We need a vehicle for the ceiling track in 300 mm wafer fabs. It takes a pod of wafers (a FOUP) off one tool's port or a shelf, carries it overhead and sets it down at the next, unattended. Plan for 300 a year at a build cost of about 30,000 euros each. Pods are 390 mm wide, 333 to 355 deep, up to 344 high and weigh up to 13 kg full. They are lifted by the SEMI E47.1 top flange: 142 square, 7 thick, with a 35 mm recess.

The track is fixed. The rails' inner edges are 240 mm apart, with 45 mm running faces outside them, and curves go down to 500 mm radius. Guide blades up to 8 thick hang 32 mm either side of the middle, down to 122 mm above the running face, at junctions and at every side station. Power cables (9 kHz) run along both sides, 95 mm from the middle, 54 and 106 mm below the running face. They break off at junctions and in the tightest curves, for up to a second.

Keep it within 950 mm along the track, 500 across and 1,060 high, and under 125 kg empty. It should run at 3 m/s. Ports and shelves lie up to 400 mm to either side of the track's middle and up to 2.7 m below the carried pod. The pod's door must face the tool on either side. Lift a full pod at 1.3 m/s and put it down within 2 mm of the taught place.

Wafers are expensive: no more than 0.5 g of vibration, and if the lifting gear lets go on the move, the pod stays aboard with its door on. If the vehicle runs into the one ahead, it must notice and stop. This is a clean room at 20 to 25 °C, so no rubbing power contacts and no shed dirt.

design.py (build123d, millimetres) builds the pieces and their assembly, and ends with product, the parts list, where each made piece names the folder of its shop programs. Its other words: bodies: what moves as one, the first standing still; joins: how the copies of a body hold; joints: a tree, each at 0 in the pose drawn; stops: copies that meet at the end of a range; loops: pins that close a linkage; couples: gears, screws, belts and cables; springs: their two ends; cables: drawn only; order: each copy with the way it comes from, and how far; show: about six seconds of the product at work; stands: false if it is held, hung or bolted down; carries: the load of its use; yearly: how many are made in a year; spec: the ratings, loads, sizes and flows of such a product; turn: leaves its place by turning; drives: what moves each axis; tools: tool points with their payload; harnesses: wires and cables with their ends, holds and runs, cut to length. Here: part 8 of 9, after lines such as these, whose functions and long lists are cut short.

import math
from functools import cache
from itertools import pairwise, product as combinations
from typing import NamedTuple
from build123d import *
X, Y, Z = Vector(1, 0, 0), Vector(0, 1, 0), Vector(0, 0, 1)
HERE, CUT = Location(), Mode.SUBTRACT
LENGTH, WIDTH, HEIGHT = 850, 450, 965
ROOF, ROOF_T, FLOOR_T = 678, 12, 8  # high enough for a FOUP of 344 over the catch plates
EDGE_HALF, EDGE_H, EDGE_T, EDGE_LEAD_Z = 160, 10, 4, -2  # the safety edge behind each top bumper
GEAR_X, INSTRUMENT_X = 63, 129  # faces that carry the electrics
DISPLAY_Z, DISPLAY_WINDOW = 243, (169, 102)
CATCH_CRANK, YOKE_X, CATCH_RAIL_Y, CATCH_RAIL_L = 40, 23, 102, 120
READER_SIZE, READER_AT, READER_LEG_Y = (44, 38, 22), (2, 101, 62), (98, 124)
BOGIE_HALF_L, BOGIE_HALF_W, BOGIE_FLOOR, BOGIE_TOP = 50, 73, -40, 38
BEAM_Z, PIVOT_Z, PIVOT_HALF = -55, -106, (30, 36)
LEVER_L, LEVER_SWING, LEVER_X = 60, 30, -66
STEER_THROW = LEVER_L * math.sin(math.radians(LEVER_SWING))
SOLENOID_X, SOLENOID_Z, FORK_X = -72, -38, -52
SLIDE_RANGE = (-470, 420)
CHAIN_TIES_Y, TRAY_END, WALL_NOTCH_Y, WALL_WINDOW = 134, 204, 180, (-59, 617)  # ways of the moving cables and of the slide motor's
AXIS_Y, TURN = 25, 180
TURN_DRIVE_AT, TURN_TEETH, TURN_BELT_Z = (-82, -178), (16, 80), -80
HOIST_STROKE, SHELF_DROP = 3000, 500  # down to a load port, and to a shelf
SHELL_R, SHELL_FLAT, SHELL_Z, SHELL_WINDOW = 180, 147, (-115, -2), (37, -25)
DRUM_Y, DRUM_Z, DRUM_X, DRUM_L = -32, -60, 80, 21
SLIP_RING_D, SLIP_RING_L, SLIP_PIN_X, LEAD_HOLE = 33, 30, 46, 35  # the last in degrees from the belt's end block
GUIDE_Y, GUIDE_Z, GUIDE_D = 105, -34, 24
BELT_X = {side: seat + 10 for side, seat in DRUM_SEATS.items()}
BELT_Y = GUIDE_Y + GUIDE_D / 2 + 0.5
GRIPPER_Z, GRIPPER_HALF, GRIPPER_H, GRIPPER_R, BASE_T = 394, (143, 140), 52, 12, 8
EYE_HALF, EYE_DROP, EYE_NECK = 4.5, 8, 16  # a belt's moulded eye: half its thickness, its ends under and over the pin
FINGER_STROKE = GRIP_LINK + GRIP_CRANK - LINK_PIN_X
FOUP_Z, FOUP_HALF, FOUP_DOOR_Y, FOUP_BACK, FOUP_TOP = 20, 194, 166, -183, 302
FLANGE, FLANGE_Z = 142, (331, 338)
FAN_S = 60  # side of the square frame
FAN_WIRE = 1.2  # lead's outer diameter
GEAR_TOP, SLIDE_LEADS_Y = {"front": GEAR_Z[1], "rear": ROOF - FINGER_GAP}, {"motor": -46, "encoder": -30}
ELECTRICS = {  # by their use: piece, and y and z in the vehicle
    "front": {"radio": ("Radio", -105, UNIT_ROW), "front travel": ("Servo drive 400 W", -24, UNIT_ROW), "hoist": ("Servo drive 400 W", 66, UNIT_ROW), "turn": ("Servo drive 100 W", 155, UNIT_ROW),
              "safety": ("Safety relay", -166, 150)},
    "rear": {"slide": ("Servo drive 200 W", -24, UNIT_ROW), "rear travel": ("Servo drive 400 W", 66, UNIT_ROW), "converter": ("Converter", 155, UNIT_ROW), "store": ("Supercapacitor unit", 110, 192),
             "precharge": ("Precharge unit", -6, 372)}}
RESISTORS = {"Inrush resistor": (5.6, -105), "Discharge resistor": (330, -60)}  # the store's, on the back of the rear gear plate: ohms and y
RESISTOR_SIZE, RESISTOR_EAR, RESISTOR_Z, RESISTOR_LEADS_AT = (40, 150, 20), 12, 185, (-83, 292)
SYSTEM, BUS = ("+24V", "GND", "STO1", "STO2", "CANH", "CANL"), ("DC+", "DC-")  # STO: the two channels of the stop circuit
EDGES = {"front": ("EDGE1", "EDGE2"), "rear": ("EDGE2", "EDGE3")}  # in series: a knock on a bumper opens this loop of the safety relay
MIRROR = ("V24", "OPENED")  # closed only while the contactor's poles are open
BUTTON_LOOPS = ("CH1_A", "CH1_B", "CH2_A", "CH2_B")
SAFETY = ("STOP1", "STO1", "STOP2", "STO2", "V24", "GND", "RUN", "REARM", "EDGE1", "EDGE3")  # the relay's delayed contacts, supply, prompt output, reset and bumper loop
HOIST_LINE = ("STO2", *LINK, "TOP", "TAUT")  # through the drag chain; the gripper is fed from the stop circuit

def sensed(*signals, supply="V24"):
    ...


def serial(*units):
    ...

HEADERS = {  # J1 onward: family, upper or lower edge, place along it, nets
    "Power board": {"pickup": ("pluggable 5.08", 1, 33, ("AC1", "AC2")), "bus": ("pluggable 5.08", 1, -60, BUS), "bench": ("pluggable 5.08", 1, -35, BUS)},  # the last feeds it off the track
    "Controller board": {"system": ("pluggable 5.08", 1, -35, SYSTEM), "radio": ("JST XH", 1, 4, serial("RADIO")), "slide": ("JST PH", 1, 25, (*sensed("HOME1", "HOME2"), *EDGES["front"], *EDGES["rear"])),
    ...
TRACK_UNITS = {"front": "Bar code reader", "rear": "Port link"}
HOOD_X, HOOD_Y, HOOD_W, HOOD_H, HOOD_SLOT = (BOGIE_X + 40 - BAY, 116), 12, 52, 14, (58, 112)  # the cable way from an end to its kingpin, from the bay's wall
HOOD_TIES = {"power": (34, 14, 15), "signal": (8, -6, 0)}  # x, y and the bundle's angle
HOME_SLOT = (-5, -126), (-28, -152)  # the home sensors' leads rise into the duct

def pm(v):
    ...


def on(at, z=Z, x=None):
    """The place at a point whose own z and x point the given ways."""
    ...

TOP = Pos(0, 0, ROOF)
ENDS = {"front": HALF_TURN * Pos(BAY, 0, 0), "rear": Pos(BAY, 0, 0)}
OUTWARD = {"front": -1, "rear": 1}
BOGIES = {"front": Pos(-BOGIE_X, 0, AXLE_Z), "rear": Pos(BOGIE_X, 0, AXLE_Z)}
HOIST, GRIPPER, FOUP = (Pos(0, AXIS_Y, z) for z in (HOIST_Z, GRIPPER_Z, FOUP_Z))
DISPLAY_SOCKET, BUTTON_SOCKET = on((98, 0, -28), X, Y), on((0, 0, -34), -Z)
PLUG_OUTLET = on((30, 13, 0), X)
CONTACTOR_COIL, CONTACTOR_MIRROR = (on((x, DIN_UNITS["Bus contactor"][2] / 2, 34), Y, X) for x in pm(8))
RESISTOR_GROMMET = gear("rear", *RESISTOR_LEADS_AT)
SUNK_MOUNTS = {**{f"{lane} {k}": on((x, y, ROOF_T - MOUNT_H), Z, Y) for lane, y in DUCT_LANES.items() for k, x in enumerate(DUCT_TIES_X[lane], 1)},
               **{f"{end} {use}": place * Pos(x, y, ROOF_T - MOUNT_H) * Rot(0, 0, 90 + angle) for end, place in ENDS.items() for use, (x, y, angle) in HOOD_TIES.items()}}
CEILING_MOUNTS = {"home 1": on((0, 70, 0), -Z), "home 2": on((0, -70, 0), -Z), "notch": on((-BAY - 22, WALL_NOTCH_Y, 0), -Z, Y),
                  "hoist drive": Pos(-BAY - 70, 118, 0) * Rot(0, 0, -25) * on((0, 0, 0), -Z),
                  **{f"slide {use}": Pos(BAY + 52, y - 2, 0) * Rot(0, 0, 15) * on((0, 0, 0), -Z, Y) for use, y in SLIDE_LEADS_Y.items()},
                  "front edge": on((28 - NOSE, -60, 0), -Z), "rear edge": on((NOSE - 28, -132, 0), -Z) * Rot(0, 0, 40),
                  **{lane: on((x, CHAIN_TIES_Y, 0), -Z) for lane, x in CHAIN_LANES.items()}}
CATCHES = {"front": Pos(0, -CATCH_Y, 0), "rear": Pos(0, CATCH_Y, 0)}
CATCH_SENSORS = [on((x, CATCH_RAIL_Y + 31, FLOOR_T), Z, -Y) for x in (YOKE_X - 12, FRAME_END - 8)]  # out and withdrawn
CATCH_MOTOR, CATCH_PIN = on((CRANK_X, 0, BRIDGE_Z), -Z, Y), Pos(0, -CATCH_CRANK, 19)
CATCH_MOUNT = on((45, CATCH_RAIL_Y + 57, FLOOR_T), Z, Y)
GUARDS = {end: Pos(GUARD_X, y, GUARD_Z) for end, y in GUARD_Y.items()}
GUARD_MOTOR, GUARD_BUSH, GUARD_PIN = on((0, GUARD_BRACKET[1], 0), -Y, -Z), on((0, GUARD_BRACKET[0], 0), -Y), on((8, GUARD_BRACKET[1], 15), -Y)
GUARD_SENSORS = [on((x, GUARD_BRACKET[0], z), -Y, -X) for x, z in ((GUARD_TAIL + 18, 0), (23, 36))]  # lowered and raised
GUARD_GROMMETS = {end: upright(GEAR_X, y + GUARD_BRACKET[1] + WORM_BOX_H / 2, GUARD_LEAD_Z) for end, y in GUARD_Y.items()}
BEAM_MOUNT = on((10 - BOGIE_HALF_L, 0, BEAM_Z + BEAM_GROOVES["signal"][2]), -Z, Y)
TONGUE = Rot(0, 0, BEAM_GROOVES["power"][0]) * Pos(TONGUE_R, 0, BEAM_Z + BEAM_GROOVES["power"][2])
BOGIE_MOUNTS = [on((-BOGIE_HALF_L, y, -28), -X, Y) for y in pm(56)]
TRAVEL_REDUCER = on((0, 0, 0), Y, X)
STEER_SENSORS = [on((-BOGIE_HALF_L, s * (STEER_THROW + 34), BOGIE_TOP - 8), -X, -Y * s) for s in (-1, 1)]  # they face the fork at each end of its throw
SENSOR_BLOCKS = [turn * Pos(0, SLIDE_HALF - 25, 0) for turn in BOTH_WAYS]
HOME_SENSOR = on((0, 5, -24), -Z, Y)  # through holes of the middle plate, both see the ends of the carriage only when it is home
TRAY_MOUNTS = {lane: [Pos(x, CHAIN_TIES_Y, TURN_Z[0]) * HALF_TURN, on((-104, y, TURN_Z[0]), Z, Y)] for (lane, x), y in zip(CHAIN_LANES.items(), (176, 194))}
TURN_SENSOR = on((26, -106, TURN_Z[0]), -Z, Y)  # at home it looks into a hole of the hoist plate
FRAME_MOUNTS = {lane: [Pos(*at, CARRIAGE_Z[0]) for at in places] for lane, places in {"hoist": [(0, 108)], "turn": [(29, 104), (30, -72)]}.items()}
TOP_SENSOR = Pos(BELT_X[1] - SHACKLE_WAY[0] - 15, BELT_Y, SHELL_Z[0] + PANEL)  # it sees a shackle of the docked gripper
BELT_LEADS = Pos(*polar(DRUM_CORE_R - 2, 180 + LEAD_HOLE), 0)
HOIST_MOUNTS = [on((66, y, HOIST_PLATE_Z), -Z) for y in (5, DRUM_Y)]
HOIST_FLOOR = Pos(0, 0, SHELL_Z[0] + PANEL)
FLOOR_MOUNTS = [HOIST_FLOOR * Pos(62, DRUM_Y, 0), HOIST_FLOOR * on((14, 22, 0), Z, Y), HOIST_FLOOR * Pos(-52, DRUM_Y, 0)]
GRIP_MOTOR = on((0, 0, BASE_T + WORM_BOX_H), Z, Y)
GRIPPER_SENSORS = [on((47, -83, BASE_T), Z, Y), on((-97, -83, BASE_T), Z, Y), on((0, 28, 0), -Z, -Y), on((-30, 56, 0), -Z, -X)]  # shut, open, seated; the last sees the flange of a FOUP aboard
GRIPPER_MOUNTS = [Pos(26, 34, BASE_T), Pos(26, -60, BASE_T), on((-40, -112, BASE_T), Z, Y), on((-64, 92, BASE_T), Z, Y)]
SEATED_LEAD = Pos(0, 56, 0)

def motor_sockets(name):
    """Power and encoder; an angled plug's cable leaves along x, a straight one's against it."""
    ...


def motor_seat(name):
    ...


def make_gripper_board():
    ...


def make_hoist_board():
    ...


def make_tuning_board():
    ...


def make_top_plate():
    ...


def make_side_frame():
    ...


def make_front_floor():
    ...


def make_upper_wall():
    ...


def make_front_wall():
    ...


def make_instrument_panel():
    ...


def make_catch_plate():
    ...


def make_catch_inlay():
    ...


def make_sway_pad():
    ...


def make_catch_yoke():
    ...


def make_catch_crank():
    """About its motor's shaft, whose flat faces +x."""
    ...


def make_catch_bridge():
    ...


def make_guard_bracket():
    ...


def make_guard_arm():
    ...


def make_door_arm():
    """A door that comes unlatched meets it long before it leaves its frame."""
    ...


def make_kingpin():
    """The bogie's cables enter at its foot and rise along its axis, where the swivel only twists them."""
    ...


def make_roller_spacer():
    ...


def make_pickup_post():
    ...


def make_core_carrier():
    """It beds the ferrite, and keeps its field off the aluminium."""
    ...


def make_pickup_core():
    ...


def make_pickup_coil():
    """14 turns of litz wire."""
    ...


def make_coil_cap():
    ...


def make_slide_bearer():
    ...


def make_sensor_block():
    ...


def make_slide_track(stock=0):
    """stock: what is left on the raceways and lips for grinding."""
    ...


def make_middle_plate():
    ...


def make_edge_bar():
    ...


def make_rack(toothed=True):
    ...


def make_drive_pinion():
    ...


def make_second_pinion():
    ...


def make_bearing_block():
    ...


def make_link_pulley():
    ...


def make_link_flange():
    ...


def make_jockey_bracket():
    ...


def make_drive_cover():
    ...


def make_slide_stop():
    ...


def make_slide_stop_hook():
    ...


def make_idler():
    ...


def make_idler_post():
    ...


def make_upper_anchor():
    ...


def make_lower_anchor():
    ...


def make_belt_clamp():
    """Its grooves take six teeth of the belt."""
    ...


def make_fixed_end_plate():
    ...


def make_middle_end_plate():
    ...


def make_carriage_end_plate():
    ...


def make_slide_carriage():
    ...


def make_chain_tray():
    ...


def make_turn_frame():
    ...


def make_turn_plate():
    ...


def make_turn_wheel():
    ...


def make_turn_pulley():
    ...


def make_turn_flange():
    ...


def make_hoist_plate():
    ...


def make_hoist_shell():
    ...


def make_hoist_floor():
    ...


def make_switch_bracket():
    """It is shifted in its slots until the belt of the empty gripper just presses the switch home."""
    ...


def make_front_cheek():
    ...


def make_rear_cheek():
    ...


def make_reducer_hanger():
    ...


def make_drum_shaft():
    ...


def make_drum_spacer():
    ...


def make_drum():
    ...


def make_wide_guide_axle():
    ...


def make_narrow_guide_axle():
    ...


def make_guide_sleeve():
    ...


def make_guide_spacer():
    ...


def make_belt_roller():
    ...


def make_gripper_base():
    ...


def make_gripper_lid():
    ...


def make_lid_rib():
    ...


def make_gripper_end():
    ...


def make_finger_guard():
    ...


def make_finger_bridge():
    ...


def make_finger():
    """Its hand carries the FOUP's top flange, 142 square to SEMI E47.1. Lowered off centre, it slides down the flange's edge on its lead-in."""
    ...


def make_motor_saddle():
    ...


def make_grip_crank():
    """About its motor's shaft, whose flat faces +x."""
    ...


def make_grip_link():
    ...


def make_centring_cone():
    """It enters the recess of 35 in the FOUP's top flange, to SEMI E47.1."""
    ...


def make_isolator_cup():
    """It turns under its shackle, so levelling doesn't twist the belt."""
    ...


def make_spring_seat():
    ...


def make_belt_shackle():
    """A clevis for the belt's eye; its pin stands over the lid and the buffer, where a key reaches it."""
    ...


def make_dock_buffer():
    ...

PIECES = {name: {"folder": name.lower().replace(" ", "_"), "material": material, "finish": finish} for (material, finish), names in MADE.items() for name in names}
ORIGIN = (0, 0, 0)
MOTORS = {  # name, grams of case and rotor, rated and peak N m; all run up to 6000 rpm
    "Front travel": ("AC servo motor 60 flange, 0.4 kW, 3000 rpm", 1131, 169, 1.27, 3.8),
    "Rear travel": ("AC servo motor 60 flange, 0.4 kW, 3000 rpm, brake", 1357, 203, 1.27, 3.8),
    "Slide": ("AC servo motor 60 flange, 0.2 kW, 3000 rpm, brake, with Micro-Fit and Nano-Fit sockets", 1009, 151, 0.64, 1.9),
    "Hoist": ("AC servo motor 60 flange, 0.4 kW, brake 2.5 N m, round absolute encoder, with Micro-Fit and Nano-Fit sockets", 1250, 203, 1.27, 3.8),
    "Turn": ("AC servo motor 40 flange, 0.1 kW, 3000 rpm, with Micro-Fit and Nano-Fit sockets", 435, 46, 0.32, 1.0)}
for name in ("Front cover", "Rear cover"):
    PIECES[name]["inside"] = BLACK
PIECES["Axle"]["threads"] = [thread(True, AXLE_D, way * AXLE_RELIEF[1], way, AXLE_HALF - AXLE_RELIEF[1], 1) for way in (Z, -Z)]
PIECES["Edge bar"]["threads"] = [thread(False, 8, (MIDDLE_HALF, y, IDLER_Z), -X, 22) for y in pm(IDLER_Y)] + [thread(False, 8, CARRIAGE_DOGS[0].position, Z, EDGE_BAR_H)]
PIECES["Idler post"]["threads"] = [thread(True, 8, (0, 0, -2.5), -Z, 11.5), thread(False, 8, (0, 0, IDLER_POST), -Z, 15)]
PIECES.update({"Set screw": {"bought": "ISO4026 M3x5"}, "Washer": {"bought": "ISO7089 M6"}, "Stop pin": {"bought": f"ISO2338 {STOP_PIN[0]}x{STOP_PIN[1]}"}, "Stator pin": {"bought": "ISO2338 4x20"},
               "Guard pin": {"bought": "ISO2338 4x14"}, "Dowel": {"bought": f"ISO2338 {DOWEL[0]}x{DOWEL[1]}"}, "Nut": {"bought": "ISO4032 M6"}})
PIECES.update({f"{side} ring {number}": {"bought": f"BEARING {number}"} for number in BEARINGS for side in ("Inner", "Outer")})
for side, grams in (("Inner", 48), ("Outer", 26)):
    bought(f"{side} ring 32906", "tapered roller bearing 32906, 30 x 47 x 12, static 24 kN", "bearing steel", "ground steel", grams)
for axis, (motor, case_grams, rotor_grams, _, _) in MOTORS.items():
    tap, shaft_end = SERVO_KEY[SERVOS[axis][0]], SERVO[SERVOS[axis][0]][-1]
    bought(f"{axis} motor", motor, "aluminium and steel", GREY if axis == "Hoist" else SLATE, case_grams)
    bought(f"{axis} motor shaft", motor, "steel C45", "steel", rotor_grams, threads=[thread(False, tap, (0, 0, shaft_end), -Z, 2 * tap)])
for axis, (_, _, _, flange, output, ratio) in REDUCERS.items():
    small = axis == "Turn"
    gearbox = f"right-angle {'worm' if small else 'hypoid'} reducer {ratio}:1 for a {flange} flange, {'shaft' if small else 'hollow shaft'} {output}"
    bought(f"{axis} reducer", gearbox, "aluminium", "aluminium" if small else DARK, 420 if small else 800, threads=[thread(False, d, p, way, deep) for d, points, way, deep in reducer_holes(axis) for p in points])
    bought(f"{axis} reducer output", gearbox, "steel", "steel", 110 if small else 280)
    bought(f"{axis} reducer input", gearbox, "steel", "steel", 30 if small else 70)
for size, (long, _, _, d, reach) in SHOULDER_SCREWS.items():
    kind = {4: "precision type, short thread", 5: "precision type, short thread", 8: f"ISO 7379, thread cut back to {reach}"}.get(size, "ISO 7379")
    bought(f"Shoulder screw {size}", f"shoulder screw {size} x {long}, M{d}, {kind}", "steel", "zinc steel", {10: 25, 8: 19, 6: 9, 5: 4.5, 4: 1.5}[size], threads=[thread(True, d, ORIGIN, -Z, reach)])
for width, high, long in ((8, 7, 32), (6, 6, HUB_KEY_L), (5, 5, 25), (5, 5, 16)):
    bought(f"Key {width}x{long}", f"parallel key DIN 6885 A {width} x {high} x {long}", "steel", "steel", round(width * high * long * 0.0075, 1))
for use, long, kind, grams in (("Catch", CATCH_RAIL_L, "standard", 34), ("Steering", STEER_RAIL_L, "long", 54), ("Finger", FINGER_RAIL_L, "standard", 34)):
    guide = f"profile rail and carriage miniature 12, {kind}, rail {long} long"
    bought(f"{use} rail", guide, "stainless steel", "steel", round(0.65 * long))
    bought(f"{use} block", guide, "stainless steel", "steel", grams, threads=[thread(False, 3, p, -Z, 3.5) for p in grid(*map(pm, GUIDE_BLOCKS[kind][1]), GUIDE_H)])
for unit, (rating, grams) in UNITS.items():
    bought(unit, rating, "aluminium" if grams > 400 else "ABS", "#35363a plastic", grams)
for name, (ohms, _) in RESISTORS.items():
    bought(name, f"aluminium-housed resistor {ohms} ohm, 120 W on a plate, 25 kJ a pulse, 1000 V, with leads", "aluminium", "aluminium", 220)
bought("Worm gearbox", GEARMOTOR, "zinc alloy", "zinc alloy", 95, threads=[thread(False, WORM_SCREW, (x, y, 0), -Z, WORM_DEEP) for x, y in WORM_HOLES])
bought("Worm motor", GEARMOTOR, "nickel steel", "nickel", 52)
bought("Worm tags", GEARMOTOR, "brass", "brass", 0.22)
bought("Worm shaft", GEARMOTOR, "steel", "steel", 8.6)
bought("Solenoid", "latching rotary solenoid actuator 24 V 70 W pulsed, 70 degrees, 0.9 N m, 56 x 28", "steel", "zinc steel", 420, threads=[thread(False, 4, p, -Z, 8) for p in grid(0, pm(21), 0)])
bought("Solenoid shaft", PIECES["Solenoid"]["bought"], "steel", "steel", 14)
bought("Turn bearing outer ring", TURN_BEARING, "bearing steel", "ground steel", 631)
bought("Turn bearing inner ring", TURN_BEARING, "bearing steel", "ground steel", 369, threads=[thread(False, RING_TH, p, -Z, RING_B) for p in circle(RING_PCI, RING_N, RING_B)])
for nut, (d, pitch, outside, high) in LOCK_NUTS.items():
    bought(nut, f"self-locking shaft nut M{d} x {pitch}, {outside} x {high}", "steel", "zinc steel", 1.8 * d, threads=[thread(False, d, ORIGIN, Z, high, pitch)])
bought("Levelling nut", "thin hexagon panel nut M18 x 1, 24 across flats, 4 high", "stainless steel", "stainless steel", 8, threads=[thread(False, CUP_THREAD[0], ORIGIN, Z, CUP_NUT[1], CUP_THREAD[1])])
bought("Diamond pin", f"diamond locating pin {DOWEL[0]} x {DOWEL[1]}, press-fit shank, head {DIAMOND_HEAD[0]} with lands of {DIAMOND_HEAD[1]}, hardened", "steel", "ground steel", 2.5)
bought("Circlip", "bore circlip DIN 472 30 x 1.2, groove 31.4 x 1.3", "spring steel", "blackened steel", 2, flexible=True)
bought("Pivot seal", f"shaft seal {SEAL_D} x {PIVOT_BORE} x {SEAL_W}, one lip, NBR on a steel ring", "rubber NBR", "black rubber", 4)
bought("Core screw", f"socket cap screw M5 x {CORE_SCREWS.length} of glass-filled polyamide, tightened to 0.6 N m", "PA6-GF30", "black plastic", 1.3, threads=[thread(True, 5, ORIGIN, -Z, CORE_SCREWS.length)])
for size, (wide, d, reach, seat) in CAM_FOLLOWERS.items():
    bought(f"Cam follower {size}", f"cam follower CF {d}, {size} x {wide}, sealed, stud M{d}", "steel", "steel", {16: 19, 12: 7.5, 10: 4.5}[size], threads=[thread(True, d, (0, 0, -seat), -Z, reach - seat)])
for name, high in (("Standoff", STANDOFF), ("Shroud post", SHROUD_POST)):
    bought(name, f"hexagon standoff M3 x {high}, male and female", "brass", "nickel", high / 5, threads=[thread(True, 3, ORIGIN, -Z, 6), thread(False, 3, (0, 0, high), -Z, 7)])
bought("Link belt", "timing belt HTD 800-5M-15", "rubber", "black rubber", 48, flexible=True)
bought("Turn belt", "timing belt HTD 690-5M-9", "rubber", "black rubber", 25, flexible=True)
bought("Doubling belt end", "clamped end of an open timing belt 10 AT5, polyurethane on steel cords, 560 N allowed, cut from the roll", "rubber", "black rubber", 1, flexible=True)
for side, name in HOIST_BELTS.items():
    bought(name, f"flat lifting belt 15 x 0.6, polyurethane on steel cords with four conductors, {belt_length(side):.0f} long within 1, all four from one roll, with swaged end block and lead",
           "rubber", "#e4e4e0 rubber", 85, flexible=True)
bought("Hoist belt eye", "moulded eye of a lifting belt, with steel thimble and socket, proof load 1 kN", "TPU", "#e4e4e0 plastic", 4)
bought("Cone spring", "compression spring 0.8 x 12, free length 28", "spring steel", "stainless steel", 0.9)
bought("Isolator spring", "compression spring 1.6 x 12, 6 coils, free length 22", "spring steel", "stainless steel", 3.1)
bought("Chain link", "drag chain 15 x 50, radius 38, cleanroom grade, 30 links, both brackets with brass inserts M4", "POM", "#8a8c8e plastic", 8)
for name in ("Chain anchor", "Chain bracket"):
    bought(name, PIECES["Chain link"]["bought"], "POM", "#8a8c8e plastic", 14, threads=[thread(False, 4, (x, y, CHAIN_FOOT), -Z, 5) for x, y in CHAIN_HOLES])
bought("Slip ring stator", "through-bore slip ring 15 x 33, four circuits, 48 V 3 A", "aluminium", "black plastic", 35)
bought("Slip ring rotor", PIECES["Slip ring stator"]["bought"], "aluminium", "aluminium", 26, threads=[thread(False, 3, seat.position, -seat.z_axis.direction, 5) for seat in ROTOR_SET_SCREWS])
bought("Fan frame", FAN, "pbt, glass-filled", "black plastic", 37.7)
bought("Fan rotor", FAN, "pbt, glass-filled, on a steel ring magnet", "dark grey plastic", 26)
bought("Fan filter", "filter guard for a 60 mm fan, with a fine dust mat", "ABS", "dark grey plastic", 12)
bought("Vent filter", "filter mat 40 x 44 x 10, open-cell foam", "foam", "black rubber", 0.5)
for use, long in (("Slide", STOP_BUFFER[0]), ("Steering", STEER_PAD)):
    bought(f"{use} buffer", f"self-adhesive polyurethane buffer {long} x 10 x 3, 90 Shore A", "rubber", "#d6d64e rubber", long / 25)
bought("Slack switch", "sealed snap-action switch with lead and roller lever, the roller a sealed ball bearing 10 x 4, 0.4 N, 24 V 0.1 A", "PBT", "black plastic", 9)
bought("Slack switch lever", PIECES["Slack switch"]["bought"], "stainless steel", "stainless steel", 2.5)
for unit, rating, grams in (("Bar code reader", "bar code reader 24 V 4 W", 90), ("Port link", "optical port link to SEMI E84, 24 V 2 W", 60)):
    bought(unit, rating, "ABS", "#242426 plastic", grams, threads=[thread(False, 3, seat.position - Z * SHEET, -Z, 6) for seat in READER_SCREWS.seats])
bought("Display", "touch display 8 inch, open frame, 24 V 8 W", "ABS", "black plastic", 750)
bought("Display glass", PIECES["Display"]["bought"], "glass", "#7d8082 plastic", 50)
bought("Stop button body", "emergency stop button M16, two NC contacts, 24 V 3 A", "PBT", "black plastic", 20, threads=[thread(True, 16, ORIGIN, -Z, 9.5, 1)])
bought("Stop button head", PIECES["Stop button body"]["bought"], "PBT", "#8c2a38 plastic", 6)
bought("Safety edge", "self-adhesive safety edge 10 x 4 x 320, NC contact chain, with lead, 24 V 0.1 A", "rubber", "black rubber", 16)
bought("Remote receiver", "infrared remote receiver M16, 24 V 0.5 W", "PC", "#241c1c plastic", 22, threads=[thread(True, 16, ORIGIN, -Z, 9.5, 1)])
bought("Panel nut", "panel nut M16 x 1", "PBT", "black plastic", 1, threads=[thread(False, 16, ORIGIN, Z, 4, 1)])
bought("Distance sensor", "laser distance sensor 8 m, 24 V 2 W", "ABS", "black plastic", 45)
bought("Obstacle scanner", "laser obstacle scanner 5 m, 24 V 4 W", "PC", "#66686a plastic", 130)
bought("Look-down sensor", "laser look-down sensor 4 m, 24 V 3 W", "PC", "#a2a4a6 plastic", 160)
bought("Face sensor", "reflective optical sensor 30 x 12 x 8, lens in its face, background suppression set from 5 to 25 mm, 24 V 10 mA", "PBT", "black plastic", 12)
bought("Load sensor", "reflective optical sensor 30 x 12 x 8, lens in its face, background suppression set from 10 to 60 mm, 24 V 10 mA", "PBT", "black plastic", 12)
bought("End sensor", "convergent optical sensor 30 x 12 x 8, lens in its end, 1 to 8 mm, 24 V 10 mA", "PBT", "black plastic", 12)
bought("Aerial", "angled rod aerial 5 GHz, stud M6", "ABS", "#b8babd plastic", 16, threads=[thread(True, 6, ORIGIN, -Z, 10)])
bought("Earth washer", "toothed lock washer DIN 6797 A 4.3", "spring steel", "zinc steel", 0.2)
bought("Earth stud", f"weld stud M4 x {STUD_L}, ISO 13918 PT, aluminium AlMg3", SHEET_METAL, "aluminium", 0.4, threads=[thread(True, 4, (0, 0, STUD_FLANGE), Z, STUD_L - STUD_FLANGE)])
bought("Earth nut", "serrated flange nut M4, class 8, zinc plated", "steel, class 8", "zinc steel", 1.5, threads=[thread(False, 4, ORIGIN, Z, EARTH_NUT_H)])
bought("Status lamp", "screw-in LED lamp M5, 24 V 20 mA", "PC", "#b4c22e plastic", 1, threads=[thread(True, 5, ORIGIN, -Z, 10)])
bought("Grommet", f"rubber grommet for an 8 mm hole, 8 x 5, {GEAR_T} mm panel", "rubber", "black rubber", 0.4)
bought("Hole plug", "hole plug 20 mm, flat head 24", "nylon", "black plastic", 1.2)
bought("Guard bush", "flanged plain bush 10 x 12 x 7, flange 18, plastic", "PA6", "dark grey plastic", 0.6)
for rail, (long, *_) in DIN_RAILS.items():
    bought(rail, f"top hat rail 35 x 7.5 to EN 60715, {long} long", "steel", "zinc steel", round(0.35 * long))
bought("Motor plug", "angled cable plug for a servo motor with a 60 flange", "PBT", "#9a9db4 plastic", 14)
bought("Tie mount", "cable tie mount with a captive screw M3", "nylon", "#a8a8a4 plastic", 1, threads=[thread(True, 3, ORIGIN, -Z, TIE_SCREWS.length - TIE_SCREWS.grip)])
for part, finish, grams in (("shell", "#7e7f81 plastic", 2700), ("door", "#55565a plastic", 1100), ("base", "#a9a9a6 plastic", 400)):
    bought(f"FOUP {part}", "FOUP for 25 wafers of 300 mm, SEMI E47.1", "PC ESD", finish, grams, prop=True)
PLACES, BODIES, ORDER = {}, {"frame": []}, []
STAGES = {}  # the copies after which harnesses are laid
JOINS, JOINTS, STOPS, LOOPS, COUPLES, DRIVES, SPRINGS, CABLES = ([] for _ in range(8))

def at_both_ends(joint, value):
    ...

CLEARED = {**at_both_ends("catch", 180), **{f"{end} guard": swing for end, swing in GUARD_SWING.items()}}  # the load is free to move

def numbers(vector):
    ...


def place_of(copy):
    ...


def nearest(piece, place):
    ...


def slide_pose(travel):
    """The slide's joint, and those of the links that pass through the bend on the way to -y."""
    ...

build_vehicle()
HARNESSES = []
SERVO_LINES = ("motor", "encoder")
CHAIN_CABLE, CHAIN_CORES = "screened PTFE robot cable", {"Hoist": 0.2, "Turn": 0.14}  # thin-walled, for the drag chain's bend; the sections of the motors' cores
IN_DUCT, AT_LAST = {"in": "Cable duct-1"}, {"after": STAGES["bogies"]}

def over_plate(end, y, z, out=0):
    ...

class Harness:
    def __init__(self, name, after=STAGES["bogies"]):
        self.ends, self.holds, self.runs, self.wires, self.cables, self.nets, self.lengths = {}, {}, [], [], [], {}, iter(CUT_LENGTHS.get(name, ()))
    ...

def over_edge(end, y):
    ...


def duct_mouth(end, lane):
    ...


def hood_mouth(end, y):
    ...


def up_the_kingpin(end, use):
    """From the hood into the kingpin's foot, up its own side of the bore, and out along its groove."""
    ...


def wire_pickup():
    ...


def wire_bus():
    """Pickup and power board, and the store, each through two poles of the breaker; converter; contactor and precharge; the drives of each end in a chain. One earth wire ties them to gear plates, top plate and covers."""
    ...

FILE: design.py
def wire_store():
    """It meets the breaker through the inrush resistor. With the breaker off, the discharge switch empties it through the other resistor; the lamp lies right across it."""
    h, poles = Harness("Store", STAGES["gear plate"]), ("STORE+", "DC-")
    store = h.socket("rear", "store", "bus", poles, keyed="coding pin at 2", fitted_in_place=True)
    breaker, switch, lamp = (h.clamps("rear", name, -1, nets, first, fitted_in_place=True)
                             for name, nets, first in (("Bus breaker", BUS[::-1], 3), ("Discharge switch", ("DUMP", "STORE+"), 1), ("Charge lamp", poles[::-1], 1)))
    inrush, dump = (h.lead(name.lower(), name, HERE, on((0, RESISTOR_SIZE[1] / 2 - RESISTOR_EAR, 12), Y), nets, pitch=4) for name, nets in zip(RESISTORS, (("DC+", "STORE+"), ("DUMP", "DC-"))))
    behind = h.hold("behind", ENDS["rear"] * RESISTOR_GROMMET * on((0, 0, -16), X, Z))
    fork = h.hold("fork", over_plate("rear", -108, 278, 18))
    for resistor in (inrush, dump):
        h.run(resistor, behind)
    h.run(behind, ENDS["rear"] * RESISTOR_GROMMET, fork)
    for unit in (breaker, switch, lamp):
        h.run(fork, unit)
    h.run(fork, *h.ties("rear", "store", 5.2), store)
    for a, b, net, amps in ((inrush, breaker, "DC+", 5), (inrush, switch, "STORE+", 5), (dump, switch, "DUMP", 1), (dump, lamp, "DC-", 1)):
        h.wire(a, b, "1 mm2 PTFE", amps, (net,))
    h.wire(store, switch, "1 mm2", 5, poles[:1])
    h.wire(store, breaker, "1 mm2", 5, poles[1:])
    h.wire(store, lamp, "1 mm2", 1)


def wire_system(end):
    """24 V, the stop circuit and CAN go from the terminals through each node to the end board. The converter feeds one fuse for the trunk and the front, and one for the rear."""
    h = Harness(f"{end.title()} system")
    ties, terminals, board = h.ties(end, "system", 6 if end == "front" else 7), h.clamps(end, "Terminal group", -1, SYSTEM), h.header("End board", "system", end)
    drives = [h.socket(end, unit, "system", SYSTEM) for unit, (name, *_) in ELECTRICS[end].items() if name.startswith("Servo")]
    if end == "front":
        way = [terminals, ties[0], h.header("Controller board", "system"), drives[0], ties[1], drives[1], ties[2], drives[2], board]
        h.wire(terminals, way[2], "0.75 mm2", 4, SYSTEM[:2])
    else:
        way = [terminals, ties[0], drives[0], ties[1], drives[1], board]
        converter, coil = h.socket(end, "converter", "system", ("SUPPLY", "GND")), h.end("contactor coil", "Bus contactor-1", "ferrule", CONTACTOR_COIL, SYSTEM[1:3], pitch=6)
        h.run(converter, *h.ties(end, "supply", 5.4), ties[0])
        h.run(terminals, coil)
        h.run(fuses := h.clamps(end, "Fuse group", -1, ("+24V", "SUPPLY", "+24V")), ties[0])
        h.wire(converter, fuses, "1.5 mm2", 5, ("SUPPLY",))
        for node, skip in ((terminals, 0), (drives[0], 2)):
            h.wire(fuses, node, "0.75 mm2", 4, ("+24V",), skip)
            h.wire(converter, node, "0.75 mm2", 4, ("GND",))
        h.wire(terminals, coil, "0.25 mm2", 0.1)
    h.run(*way)
    for a, b in pairwise(stop for stop in way if stop not in ties):
        if a != terminals:
            h.wire(a, b, "0.75 mm2", 4, SYSTEM[:2])
        h.wire(a, b, "0.25 mm2", 0.2, SYSTEM[2:4])
        h.cable(a, b, "0.25 twisted pair cable", 0.05, SYSTEM[4:], d=3)


def wire_trunk():
    h = Harness("Trunk")
    duct, (front, rear) = h.duct("system", 8.6), (h.clamps(end, "Terminal group", 1, SYSTEM) for end in ENDS)
    h.run(front, duct_mouth("front", "system"), duct[0])
    h.run(*duct, **IN_DUCT)
    h.run(duct[-1], duct_mouth("rear", "system"), rear, fan := h.lead("fan", "Fan frame", HERE, on((0, -FAN_S / 2, FAN_WIRE), -Y), ("FAN", "GND"), pitch=FAN_WIRE))
    h.run(fuse := h.clamps("rear", "Fuse group", 1, ("FAN",), 2), fan)
    h.cable(front, rear, "0.75 screened twisted pair cable", 3)
    h.wire(fuse, fan, "AWG26", 0.1, ("FAN",))
    h.wire(rear, fan, "AWG26", 0.1, ("GND",))


def wire_retention(end):
    h, catch, guard = Harness(f"{end.title()} retention"), ENDS[end] * CATCHES[end], ENDS[end] * GUARDS[end]
    tap, lane, floor = h.ties(end, "tap", 9)[::-1], h.ties(end, "lane", 9), h.ties(end, "floor", 7)[::OUTWARD[end]]
    motors, inputs, extra = (h.header("End board", use, end) for use in ("motors", "sensors", "extra"))
    sensors = [h.sensor(signal, place) for signal, place in zip(h.nets[inputs][2::3], [catch * p for p in CATCH_SENSORS] + [guard * p for p in GUARD_SENSORS])]
    for header in (motors, inputs, extra):
        h.run(header, tap[0])
    h.run(*tap, *lane, floor[1], floor[0])
    h.run(lane[1], floor[2], floor[3])
    h.run(floor[end == "rear"], h.worm_motor("CATCH", catch * CATCH_MOTOR))
    h.run(floor[0], *[ENDS[end] * GUARD_GROMMETS[end] * Pos(0, 0, z) for z in (4, -7)], h.worm_motor("GUARD", guard * GUARD_MOTOR))
    for use in ("catch", "guard"):
        h.wire(motors, f"{use} motor", "AWG24", 0.3)
    mount = h.mount("floor", catch * CATCH_MOUNT, 3)
    for k, sensor in enumerate(sensors):
        h.run(floor[3 if k < 2 else 0], *[catch * Pos(GEAR_X + 10, CATCH_RAIL_Y + 50, 56), mount] * (k == 0), sensor)
        h.cable(inputs, sensor, "0.14 cable", 0.01, skip=3 * k, d=3)
    if end == "front":
        h.run(floor[3], unit := h.lead("look-down sensor", "Look-down sensor", HERE, Pos(20, 0, 34), h.nets[extra]))
        h.cable(extra, unit, "0.14 cable", 0.13)
    else:
        h.run(floor[0], unit := h.end("lamp", "Status lamp-1", "solder", on((0, 0, -10), -Z), ("V24", "SWITCHED"), pitch=1.2))
        h.wire(extra, unit, "AWG26", 0.02)


def wire_panel():
    h = Harness("Safety relay")
    h.run(board := h.header("Controller board", "stop"), relay := h.socket("front", "safety", "control", SAFETY))
    h.wire(board, relay, "0.25 mm2", 0.5)

    h = Harness("Stop button")
    relay, button = h.socket("front", "safety", "button", BUTTON_LOOPS), h.end("stop button", "Stop button body-1", "Micro-Fit 2x2", BUTTON_SOCKET, BUTTON_LOOPS, keyed="yellow sleeve and label")
    h.run(relay, over_plate("front", -184, DISPLAY_Z + 10, 30), over_plate("front", -168, DISPLAY_Z + 30, 28), button)
    h.wire(relay, button, "0.25 mm2", 0.02)

    h = Harness("Panel")
    column, row = h.ties("front", "panel", 9), h.ties("front", "sensors", 7)
    h.run(panel := h.header("Controller board", "panel"), *column, *row)
    units = {h.end("display", "Display-1", "Micro-Fit 2x2", DISPLAY_SOCKET, serial("DISPLAY")): (column[0], 0.35),
             h.end("distance sensor", "Distance sensor-1", "M8 4", on(ORIGIN, -Z), ("V24", "RANGER_TX", "GND", "RANGER_RX")): (row[1], 0.1),  # pins to IEC 60947-5-2
             h.lead("scanner", "Obstacle scanner", HERE, on((0, 24, -18), Y), (*sensed("FAR"), "NEAR")): (row[1], 0.17),
             h.lead("receiver", "Remote receiver", HERE, on((0, 0, -24), -Z), sensed("REMOTE")): (row[2], 0.02)}
    for k, (unit, (tie, amps)) in enumerate(units.items()):
        h.run(tie, unit)
        h.cable(panel, unit, "0.14 cable", amps, skip=4 * k, d=3.4)


def wire_radio():
    h = Harness("Radio")
    h.run(board := h.header("Controller board", "radio"), radio := h.socket("front", "radio", "system", serial("RADIO")), cover="twisted")
    h.wire(board, radio, "0.25 mm2", 0.2)
    h = Harness("Aerial lead")
    h.run(radio := h.socket("front", "radio", "aerial"), aerial := h.lead("aerial", "Aerial", HERE, on((0, 0, -10), -Z), ()))
    h.cable(radio, aerial, "coax", 0, d=2.5)

def wire_steering(end):
    h, bogie, unit = Harness(f"{end.title()} steering"), BOGIES[end], TRACK_UNITS[end]
    board, port = (h.header("End board", use, end, fitted_in_place=True) for use in ("steering", "serial"))
    near, far = (board, port)[::OUTWARD[end]]
    column, beam = h.ties(end, "steering", 7.6), h.mount("beam", bogie * BEAM_MOUNT, 7.6)
    h.run(near, column[0])
    h.run(far, *h.ties(end, "bogie", 6), *column, hood_mouth(end, HOOD_TIES["signal"][1]), h.mount("hood", TOP * SUNK_MOUNTS[f"{end} signal"], 8.2), *up_the_kingpin(end, "signal"), beam)
    h.run(beam, bogie * Pos(SOLENOID_X, 46, BEAM_Z), solenoid := h.lead("solenoid", "Solenoid", bogie, on((0, -28, -14), -Y), h.nets[board][:2], pitch=1.8), cover="sleeve")
    h.wire(board, solenoid, "AWG22 flex", 1)  # 2.9 A for 0.2 s, a tenth of the time at most
    for k, (signal, place, side) in enumerate(zip(("LEFT", "RIGHT"), STEER_SENSORS, BOGIE_MOUNTS)):
        h.run(beam, bogie * Pos(-BOGIE_HALF_L - 8, side.position.Y / 2, BEAM_Z - 2), mount := h.mount(signal.lower(), bogie * side, 3 + 3 * k), sensor := h.sensor(signal, bogie * place))
        h.cable(board, sensor, "0.14 robot cable", 0.01, skip=2 + 3 * k, d=3)
    h.run(mount, bogie * Pos(-BOGIE_HALF_L - 18, BOGIE_HALF_W + 6, 20), lead := h.lead("unit", unit, HERE, on((-READER_SIZE[0] / 2, -11, -11), -X), h.nets[port]))
    h.cable(port, lead, "0.14 robot cable", 0.17)
    if end == "rear":
        h.run(column[0], *h.ties(end, "mirror", 2.8), mirror := h.end("contactor", "Bus contactor-1", "ferrule", CONTACTOR_MIRROR, MIRROR, pitch=6))
        h.cable(board, mirror, "0.14 cable", 0.01, skip=len(h.nets[board]) - len(MIRROR), d=2.8)


def wire_travel_motor(end):
    h, bogie, axis = Harness(f"{end.title()} travel motor"), BOGIES[end], f"{end.title()} travel"
    hood, tongue = h.mount("hood", TOP * SUNK_MOUNTS[f"{end} power"], 11.4), h.hold("tongue", bogie * TONGUE * Pos(0, 0, -5.7), tie=nearest("Roller beam", bogie))
    h.run(hood, *up_the_kingpin(end, "power"), tongue)
    for use, socket in zip(SERVO_LINES, motor_sockets(axis)):
        nets, kind, amps = servo_line(axis, use)
        plug = nearest("Motor plug", bogie * TRAVEL_REDUCER * motor_seat("Travel") * socket)
        h.run(drive_end := h.socket(end, axis.lower(), use, nets, fitted_in_place=True), hood_mouth(end, HOOD_Y + 16), hood)
        h.run(tongue, h.end(use, plug, f"push-pull {len(nets)}", PLUG_OUTLET, nets, drawn=plug, **{"on": f"{axis} motor-1"}))
        h.cable(drive_end, use, kind, amps)


def servo_line(axis, use):
    """Nets, kind and current of a servo motor's power or encoder cable."""
    kind = CHAIN_CABLE if axis in CHAIN_CORES else "screened robot cable"
    if use == "encoder":
        return ("+5V", "0V", "DATA+", "DATA-"), f"0.14 {kind}", 0.15
    return ("U", "V", "W", "PE", *("BRAKE+", "BRAKE-") * ("brake" in MOTORS[axis][0])), f"{CHAIN_CORES.get(axis, 0.34)} {kind}", round(2 * MOTORS[axis][3], 1)


def wire_slide():
    for (use, y), d, aside in zip(SLIDE_LEADS_Y.items(), (6, 4.7), pm(5)):
        h = Harness(f"Slide {use}")
        drive_end, motor = h.servo_lead("rear", "Slide", use)
        h.run(drive_end, over_edge("rear", y), h.mount("ceiling", TOP * CEILING_MOUNTS[f"slide {use}"], d), ENDS["rear"] * Pos(0, *WALL_WINDOW) * Pos(0, aside, 0), motor)

    h = Harness("Roof sensors", STAGES["bearers"])
    board, drop = h.header("Controller board", "slide", fitted_in_place=True, **AT_LAST), h.ties("front", "drop", 6, **AT_LAST)
    far, near = (h.mount(key, TOP * CEILING_MOUNTS[key], 5) for key in ("home 1", "home 2"))
    sensors = [h.sensor(signal, TOP * place * HOME_SENSOR) for signal, place in zip(h.nets[board][2::3], SENSOR_BLOCKS)]
    rise = [TOP * Pos(*HOME_SLOT[0], 0), TOP * Pos(*HOME_SLOT[1], ROOF_T)]
    rear_tie, *duct = h.duct("home", 6.6)
    h.run(sensors[0], far, near, *rise, duct[0])
    h.run(sensors[1], *rise, duct[0])
    h.run(*duct, **IN_DUCT)
    h.run(duct[1], duct_mouth("front", "home"), *drop, board)
    for k, sensor in enumerate(sensors):
        h.cable(board, sensor, "0.14 cable", 0.01, skip=3 * k, d=3)
    for end, nets in EDGES.items():
        edge = h.lead(f"{end} bumper", "Safety edge", ENDS[end], on((0, EDGE_LEAD_Z, 0), -Z), nets)
        h.run(edge, h.mount(f"{end} edge", TOP * CEILING_MOUNTS[f"{end} edge"], 2.8))
        h.cable(board, edge, "0.14 cable", 0.01, skip=h.nets[board].index("EDGE1") + 2 * (end == "rear"), d=2.8)
    h.run("front edge", over_plate("front", -130, 640, 30), drop[0])
    h.run("rear edge", duct_mouth("rear", "home"), rear_tie)
    h.run(rear_tie, duct[0], **IN_DUCT)


def wire_chain():
    """Two bundles go side by side through the drag chain to the carriage; the hoist's drops down the turn axis, into a loop that takes the twist."""
    h = Harness("Chain", STAGES["hoist"])
    board = h.header("Controller board", "hoist", fitted_in_place=True, **AT_LAST)
    notch = h.mount("notch", TOP * CEILING_MOUNTS["notch"], 15)
    back = h.ties("front", "back", 8.3, **AT_LAST)
    h.run(notch, *back, over_plate("front", -130, 468), board)
    lanes = {}
    for lane, d in (("hoist", 12), ("turn", 9.4)):
        fixed, moving, *onward = (h.mount(f"{lane} {k}", TOP * place, d) for k, place in enumerate((CEILING_MOUNTS[lane], *TRAY_MOUNTS[lane], *FRAME_MOUNTS[lane]), 1))
        h.run(notch, fixed)
        h.run(fixed, moving, chain=True)
        h.run(moving, *onward)
        lanes[lane] = onward[-1]
    loop = [HOIST * Pos(p) for p in ((0, 14, 38), (0, 8, -10), (-6, 26, -68), (26, 66, -84), (62, 58, -44))]
    mounts = [h.mount(f"hoist plate {k}", HOIST * place, 12) for k, place in enumerate(HOIST_MOUNTS, 1)]
    h.run(lanes["hoist"], *loop, *mounts)
    h.run(notch, ceiling := h.mount("hoist drive", TOP * CEILING_MOUNTS["hoist drive"], 10))
    for use in SERVO_LINES:
        drive_end, motor = h.servo_lead("front", "Turn", use, **AT_LAST)
        h.run(notch, over_edge("front", WALL_NOTCH_Y - 8), drive_end)
        h.run(lanes["turn"], TOP * Pos(52, -160, TURN_BELT_Z), motor)
        drive_end, motor = h.servo_lead("front", "Hoist", use, **AT_LAST)
        h.run(ceiling, drive_end)
        h.run(mounts[1], HOIST * Pos(14, -GUIDE_Y, GUIDE_Z - 14), motor)
    h.run(lanes["turn"], TOP * TURN_SENSOR * Pos(-27, 0, -5), turned_home := h.sensor("TURNED", TOP * TURN_SENSOR))
    h.cable(board, turned_home, "0.14 robot cable", 0.01, skip=len(HOIST_LINE), d=3)
    *floor, aside = (h.mount(f"hoist floor {k}", HOIST * place, d) for k, (place, d) in enumerate(zip(FLOOR_MOUNTS, (7.4, 7.4, 2.8)), 1))
    h.run(mounts[1], HOIST * Pos(62, DRUM_Y - 40, DRUM_Z), *floor, junction := h.header("Hoist board", "chain", fitted_in_place=True))
    h.cable(board, junction, f"0.14 {CHAIN_CABLE}", 0.4)
    h.run(floor[1], plug := h.header("Hoist board", "switches"))
    h.run(floor[0], HOIST * Pos(DRUM_X, -70, SHELL_Z[0] + 10), h.slack_switch(2, plug))
    h.run(plug, aside, HOIST * Pos(-DRUM_X, -70, SHELL_Z[0] + 10), h.slack_switch(3, plug, 2))


def wire_hoist_board():
    h = Harness("Slip ring", STAGES["hoist"])
    board = h.header("Hoist board", "slip ring")
    h.run(board, HOIST * Pos(-DRUM_X - 26, 28, -80), HOIST * Pos(-56, 22, DRUM_Z), stator := h.lead("stator", "Slip ring stator", HERE, on((0, SLIP_RING_D / 2, 15), Y), h.nets[board]), cover="sleeve")
    h.wire(board, stator, "AWG26 PTFE", 0.4)

    h = Harness("Top sensor", STAGES["hoist"])
    h.run(board := h.header("Hoist board", "top"), *[HOIST * HOIST_FLOOR * Pos(*at, 3) for at in ((-30, 80), (0, 112))], sensor := h.sensor("TOP", HOIST * TOP_SENSOR, "STO2"))
    h.cable(board, sensor, "0.14 cable", 0.01, d=3)
    h.run(board, *[HOIST * HOIST_FLOOR * Pos(x, 60, 3) for x in (0, 60)], h.slack_switch(1, board))

    h = Harness("Slack switch", STAGES["hoist"])
    h.run(board := h.header("Hoist board", "switch"), h.slack_switch(0, board))


def wire_gripper():
    """24 V and the data link pass the slip ring, and go down the four conductors of the belt beside it."""
    nets = HEADERS["Gripper board"]["belt"][-1]
    h = Harness("Drum leads", "@front cheek 1 unit")
    drum = place_of("Drum-1")
    rotor = h.end("rotor", "Slip ring rotor-1", "PicoBlade 4", place_of("Slip ring rotor-1").inverse() * drum * Rot(0, 0, LEAD_HOLE) * on((-11, 0, -8), -X), nets)
    belt = h.end("belt", "Hoist belt-1", "lead", place_of("Hoist belt-1").inverse() * drum * BELT_LEADS * Rot(0, 0, LEAD_HOLE) * on((-1, 0, 2.5), -Z, Y), nets, pitch=1.4)
    h.run(rotor, belt)
    h.wire(rotor, belt, "AWG26 PTFE", 0.4)

    h = Harness("Belt tail", STAGES["gripper"])
    tail = h.end("belt", nearest("Hoist belt eye", GRIPPER * Pos(-BELT_X[1], BELT_Y, 0)), "PicoBlade 4", on((0, 0, -EYE_DROP), -Z), nets)
    h.run(board := h.header("Gripper board", "belt"), GRIPPER * Pos(-36, 80, BASE_T + 3), h.mount("base", GRIPPER * GRIPPER_MOUNTS[3], 3), GRIPPER * Pos(-BELT_X[1], BELT_Y - 14, GRIPPER_H - 7), tail)
    h.wire(board, tail, "AWG26 PTFE", 0.4)

    h = Harness("Gripper", STAGES["gripper"])
    inputs, output = h.header("Gripper board", "sensors"), h.header("Gripper board", "motor")
    mounts = [h.mount(f"base {k}", GRIPPER * place, 6) for k, place in enumerate(GRIPPER_MOUNTS[:3], 1)]
    shut, opened, seated, loaded = sensors = [h.sensor(signal, GRIPPER * place) for signal, place in zip(h.nets[inputs][2::3], GRIPPER_SENSORS)]
    h.run(inputs, *mounts, opened)
    h.run(inputs, GRIPPER * SEATED_LEAD * Pos(2, -2, 0), seated)
    h.run(inputs, GRIPPER * SEATED_LEAD * Pos(-2, 2, 0), loaded)
    h.run(mounts[1], shut)
    h.run(output, mounts[0])
    h.run(mounts[1], motor := h.worm_motor("GRIP", GRIPPER * GRIP_MOTOR))
    h.wire(output, motor, "AWG24", 0.3)
    for k, sensor in enumerate(sensors):
        h.cable(inputs, sensor, "0.14 cable", 0.01, skip=3 * k, d=3)


def wire_vehicle():
    wire_pickup()
    wire_bus()
    wire_store()
    wire_trunk()
    for end in ENDS:
        wire_system(end)
        wire_retention(end)
        wire_steering(end)
        wire_travel_motor(end)
    wire_panel()
    wire_radio()
    wire_slide()
    wire_chain()
    wire_hoist_board()
    wire_gripper()


wire_vehicle()

LINKAGES = [  # the driven joint, the slide that it works, its travel, and an estimate of the force that it needs: all three move unloaded
    ("grip", "rear finger", FINGER_STROKE, 10), ("rear catch", "rear catch plate", 2 * CATCH_CRANK, 8), ("rear steer", "rear steering", 2 * STEER_THROW, 10)]

product = {
    "name": "Overhead hoist transport vehicle for 300 mm FOUPs",
    "yearly": 300,
    "stands": False,  # it hangs by its wheels from a ceiling track, whose upper guide holds it upright with the slide out
    "pieces": PIECES,
    "bodies": BODIES,
    "joins": JOINS,
    "joints": JOINTS,
    "stops": STOPS,
    "loops": LOOPS,
    "couples": COUPLES,
    "springs": SPRINGS,
    # Supplies: track cables at 9 kHz -> two pickup coils -> tuning board -> power board, 300 V DC, 5 A -> breaker -> bus; supercapacitor unit -> inrush resistor (40 A at most) -> the breaker's other poles -> bus;
    #   bus -> converter: 24 V, 12.5 A (9 A while both solenoids pull) -> fuses for front, rear and fan; bus -> contactor -> precharge unit -> five servo drives.
    #   With the breaker off, its discharge switch empties the supercapacitor unit: under 60 V in 5 minutes, when the charge lamp goes out.
    #   24 V, the stop circuit and CAN reach every drive and board by the harnesses Front system, Trunk and Rear system.
    #   The bus floats, as the vehicle has no contact with earth: the wire called PE bonds drives, converter, gear plates, top plate and covers
    # Drives -> servo motors, encoders and brakes: Front and Rear travel motor; Slide motor and Slide encoder; Chain (hoist and turn).
    # Controller board -> display, distance sensor, scanner and receiver: Panel; radio: Radio; the slide's sensors and both safety edges: Roof sensors;
    #   turn sensor, hoist board and two slack switches: Chain. The fan runs off its own fuse: Trunk.
    # Each end board -> solenoid, its two sensors, the bar code reader or port link, and at the rear the contactor's mirror contact: Front or Rear steering;
    #   catch and guard motors, their four sensors, and the look-down sensor or the lamp: Front or Rear retention.
    # Hoist board -> Top sensor and Slack switch, each with one more of them, and Slip ring -> Drum leads -> hoist belt -> Belt tail -> gripper board -> grip motor and four sensors: Gripper.
    # Stop button and safety edges -> safety relay. It drops RUN at once, and both travel motors brake (1.2 s from full speed); after 1.5 s its contacts cut the drives' safe torque off, the contactor's coil and the gripper's supply
    "harnesses": HARNESSES,
    "cables": CABLES,
    "drives": DRIVES,
    "tools": [{"on": "Gripper base-1", "at": [0, AXIS_Y, FOUP_Z + FLANGE_Z[0]], "payload_kg": 15}],
    "carries": [{"on": ["Finger-1", "Finger-2"], "newtons": 150}],
    "order": ORDER,
    "show": [
        {"move": {**at_both_ends("travel", -540), **at_both_ends("steer", 2 * LEVER_SWING), "front bogie": -20, "rear bogie": 20}, "seconds": 0.6, "steady": True},
        {"move": {**at_both_ends("travel", -900), **at_both_ends("bogie", 0)}, "seconds": 0.5, "steady": True},
        {"move": CLEARED, "seconds": 0.7},
        *({"move": slide_pose(travel), "seconds": 0.03, "steady": True} for travel in range(-10, SLIDE_RANGE[0] - 1, -10)),
        {"move": {"turn": TURN / 2}, "seconds": 0.8},
        {"move": {"hoist": SHELF_DROP}, "seconds": 1, "steady": True},
        {"move": {"grip": 90}, "seconds": 0.5},
        {"move": {"hoist": 0, "load": SHELF_DROP}, "seconds": 0.9, "steady": True},
    ],
    "spec": {
        "size": [LENGTH, WIDTH, HEIGHT],
        "grams": 110000,
        "wafer": 300, "volts": 300, "watts": 1500, "range_c": [15, 30],
        "mates": [*([copy, "carrier top flange 142, SEMI E47.1"] for copy in ("Finger-1", "Finger-2", "Centring cone-1")),
                  ["FOUP shell-1", "FOUP base", numbers(FOUP.position), numbers(Z)],  # the plane at the pins' feet lies 2 under the FOUP
                  ["FOUP door-1", "FOUP door"]],
        "work": [{"drive": joint, "by": "motor", "out": out, "travel": round(travel), "newtons": newtons, "rated": 1000 * motor["rated"]}
                 for joint, out, travel, newtons in LINKAGES for motor in DRIVES if motor["joint"] == joint],
    },
}

if __name__ == "__main__":
    assembly = Compound(children=[
        *[place * make_top_plate() for place in PLACES["Top plate"]],  # Top plate
        *[place * make_kingpin() for place in PLACES["Kingpin"]],  # Kingpin
        *[place * make_pickup_post() for place in PLACES["Pickup post"]],  # Pickup post
        *[place * make_slide_bearer() for place in PLACES["Slide bearer"]],  # Slide bearer
        *[place * make_sensor_block() for place in PLACES["Sensor block"]],  # Sensor block
        *[place * make_middle_plate() for place in PLACES["Middle plate"]],  # Middle plate
        *[place * make_slide_track() for place in PLACES["Slide track"]],  # Slide track
        *[place * make_edge_bar() for place in PLACES["Edge bar"]],  # Edge bar
        *[place * make_rack() for place in PLACES["Rack"]],  # Rack
        *[place * make_idler_post() for place in PLACES["Idler post"]],  # Idler post
        *[place * make_idler() for place in PLACES["Idler"]],  # Idler
        *[place * make_roller_spacer() for place in PLACES["Roller spacer"]],  # Roller spacer
        *[place * make_drive_pinion() for place in PLACES["Drive pinion"]],  # Drive pinion
        *[place * make_bearing_block() for place in PLACES["Bearing block"]],  # Bearing block
        *[place * make_link_pulley() for place in PLACES["Link pulley"]],  # Link pulley
        *[place * make_jockey_bracket() for place in PLACES["Jockey bracket"]],  # Jockey bracket
        *[place * make_link_flange() for place in PLACES["Link flange"]],  # Link flange
        *[place * make_second_pinion() for place in PLACES["Second pinion"]],  # Second pinion
        *[place * make_drive_cover() for place in PLACES["Drive cover"]],  # Drive cover
        *[place * make_slide_stop() for place in PLACES["Slide stop"]],  # Slide stop
        *[place * make_slide_stop_hook() for place in PLACES["Slide stop hook"]],  # Slide stop hook
        *[place * make_turn_plate() for place in PLACES["Turn plate"]],  # Turn plate
        *[place * make_turn_wheel() for place in PLACES["Turn wheel"]],  # Turn wheel
        *[place * make_turn_pulley() for place in PLACES["Turn pulley"]],  # Turn pulley
        *[place * make_turn_flange() for place in PLACES["Turn flange"]],  # Turn flange
        *[place * make_turn_frame() for place in PLACES["Turn frame"]],  # Turn frame
        *[place * make_slide_carriage() for place in PLACES["Slide carriage"]],  # Slide carriage
        *[place * make_chain_tray() for place in PLACES["Chain tray"]],  # Chain tray
        *[place * make_upper_anchor() for place in PLACES["Upper anchor"]],  # Upper anchor
        *[place * make_belt_clamp() for place in PLACES["Belt clamp"]],  # Belt clamp
        *[place * make_lower_anchor() for place in PLACES["Lower anchor"]],  # Lower anchor
        *[place * make_carriage_end_plate() for place in PLACES["Carriage end plate"]],  # Carriage end plate
        *[place * make_middle_end_plate() for place in PLACES["Middle end plate"]],  # Middle end plate
        *[place * make_fixed_end_plate() for place in PLACES["Fixed end plate"]],  # Fixed end plate
        *[place * make_core_carrier() for place in PLACES["Core carrier"]],  # Core carrier
        *[place * make_pickup_core() for place in PLACES["Pickup core"]],  # Pickup core
        *[place * make_pickup_coil() for place in PLACES["Pickup coil"]],  # Pickup coil
        *[place * make_coil_cap() for place in PLACES["Coil cap"]],  # Coil cap
        *[place * make_tuning_board() for place in PLACES["Tuning board"]],  # Tuning board
        *[place * make_hoist_plate() for place in PLACES["Hoist plate"]],  # Hoist plate
        *[place * make_reducer_hanger() for place in PLACES["Reducer hanger"]],  # Reducer hanger
        *[place * make_drum_shaft() for place in PLACES["Drum shaft"]],  # Drum shaft
        *[place * make_drum_spacer() for place in PLACES["Drum spacer"]],  # Drum spacer
        *[place * make_drum() for place in PLACES["Drum"]],  # Drum
        *[place * make_front_cheek() for place in PLACES["Front cheek"]],  # Front cheek
        *[place * make_wide_guide_axle() for place in PLACES["Wide guide axle"]],  # Wide guide axle
        *[place * make_belt_roller() for place in PLACES["Belt roller"]],  # Belt roller
        *[place * make_narrow_guide_axle() for place in PLACES["Narrow guide axle"]],  # Narrow guide axle
        *[place * make_guide_sleeve() for place in PLACES["Guide sleeve"]],  # Guide sleeve
        *[place * make_guide_spacer() for place in PLACES["Guide spacer"]],  # Guide spacer
        *[place * make_rear_cheek() for place in PLACES["Rear cheek"]],  # Rear cheek
        *[place * make_hoist_floor() for place in PLACES["Hoist floor"]],  # Hoist floor
        *[place * make_hoist_board() for place in PLACES["Hoist board"]],  # Hoist board
        *[place * make_switch_bracket() for place in PLACES["Switch bracket"]],  # Switch bracket
        *[place * make_hoist_shell() for place in PLACES["Hoist shell"]],  # Hoist shell
        *[place * make_gripper_base() for place in PLACES["Gripper base"]],  # Gripper base
        *[place * make_finger_bridge() for place in PLACES["Finger bridge"]],  # Finger bridge
        *[place * make_finger() for place in PLACES["Finger"]],  # Finger
        *[place * make_motor_saddle() for place in PLACES["Motor saddle"]],  # Motor saddle
        *[place * make_grip_crank() for place in PLACES["Grip crank"]],  # Grip crank
        *[place * make_grip_link() for place in PLACES["Grip link"]],  # Grip link
        *[place * make_isolator_cup() for place in PLACES["Isolator cup"]],  # Isolator cup
        *[place * make_spring_seat() for place in PLACES["Spring seat"]],  # Spring seat
        *[place * make_belt_shackle() for place in PLACES["Belt shackle"]],  # Belt shackle
        *[place * make_gripper_board() for place in PLACES["Gripper board"]],  # Gripper board
        *[place * make_centring_cone() for place in PLACES["Centring cone"]],  # Centring cone
        *[place * make_finger_guard() for place in PLACES["Finger guard"]],  # Finger guard
        *[place * make_gripper_end() for place in PLACES["Gripper end"]],  # Gripper end
        *[place * make_gripper_lid() for place in PLACES["Gripper lid"]],  # Gripper lid
        *[place * make_lid_rib() for place in PLACES["Lid rib"]],  # Lid rib
        *[place * make_dock_buffer() for place in PLACES["Dock buffer"]],  # Dock buffer
        *[place * make_front_floor() for place in PLACES["Front floor"]],  # Front floor
        *[place * make_guard_bracket() for place in PLACES["Guard bracket"]],  # Guard bracket
        *[place * make_guard_arm() for place in PLACES["Guard arm"]],  # Guard arm
        *[place * make_door_arm() for place in PLACES["Door arm"]],  # Door arm
        *[place * make_catch_plate() for place in PLACES["Catch plate"]],  # Catch plate
        *[place * make_catch_inlay() for place in PLACES["Catch inlay"]],  # Catch inlay

        *[place * make_catch_yoke() for place in PLACES["Catch yoke"]],  # Catch yoke
        *[place * make_sway_pad() for place in PLACES["Sway pad"]],  # Sway pad
        *[place * make_catch_bridge() for place in PLACES["Catch bridge"]],  # Catch bridge
        *[place * make_catch_crank() for place in PLACES["Catch crank"]],  # Catch crank
        *[place * make_side_frame() for place in PLACES["Side frame"]],  # Side frame
        *[place * make_instrument_panel() for place in PLACES["Instrument panel"]],  # Instrument panel
        *[place * make_front_wall() for place in PLACES["Front wall"]],  # Front wall
        *[place * make_upper_wall() for place in PLACES["Upper wall"]],  # Upper wall
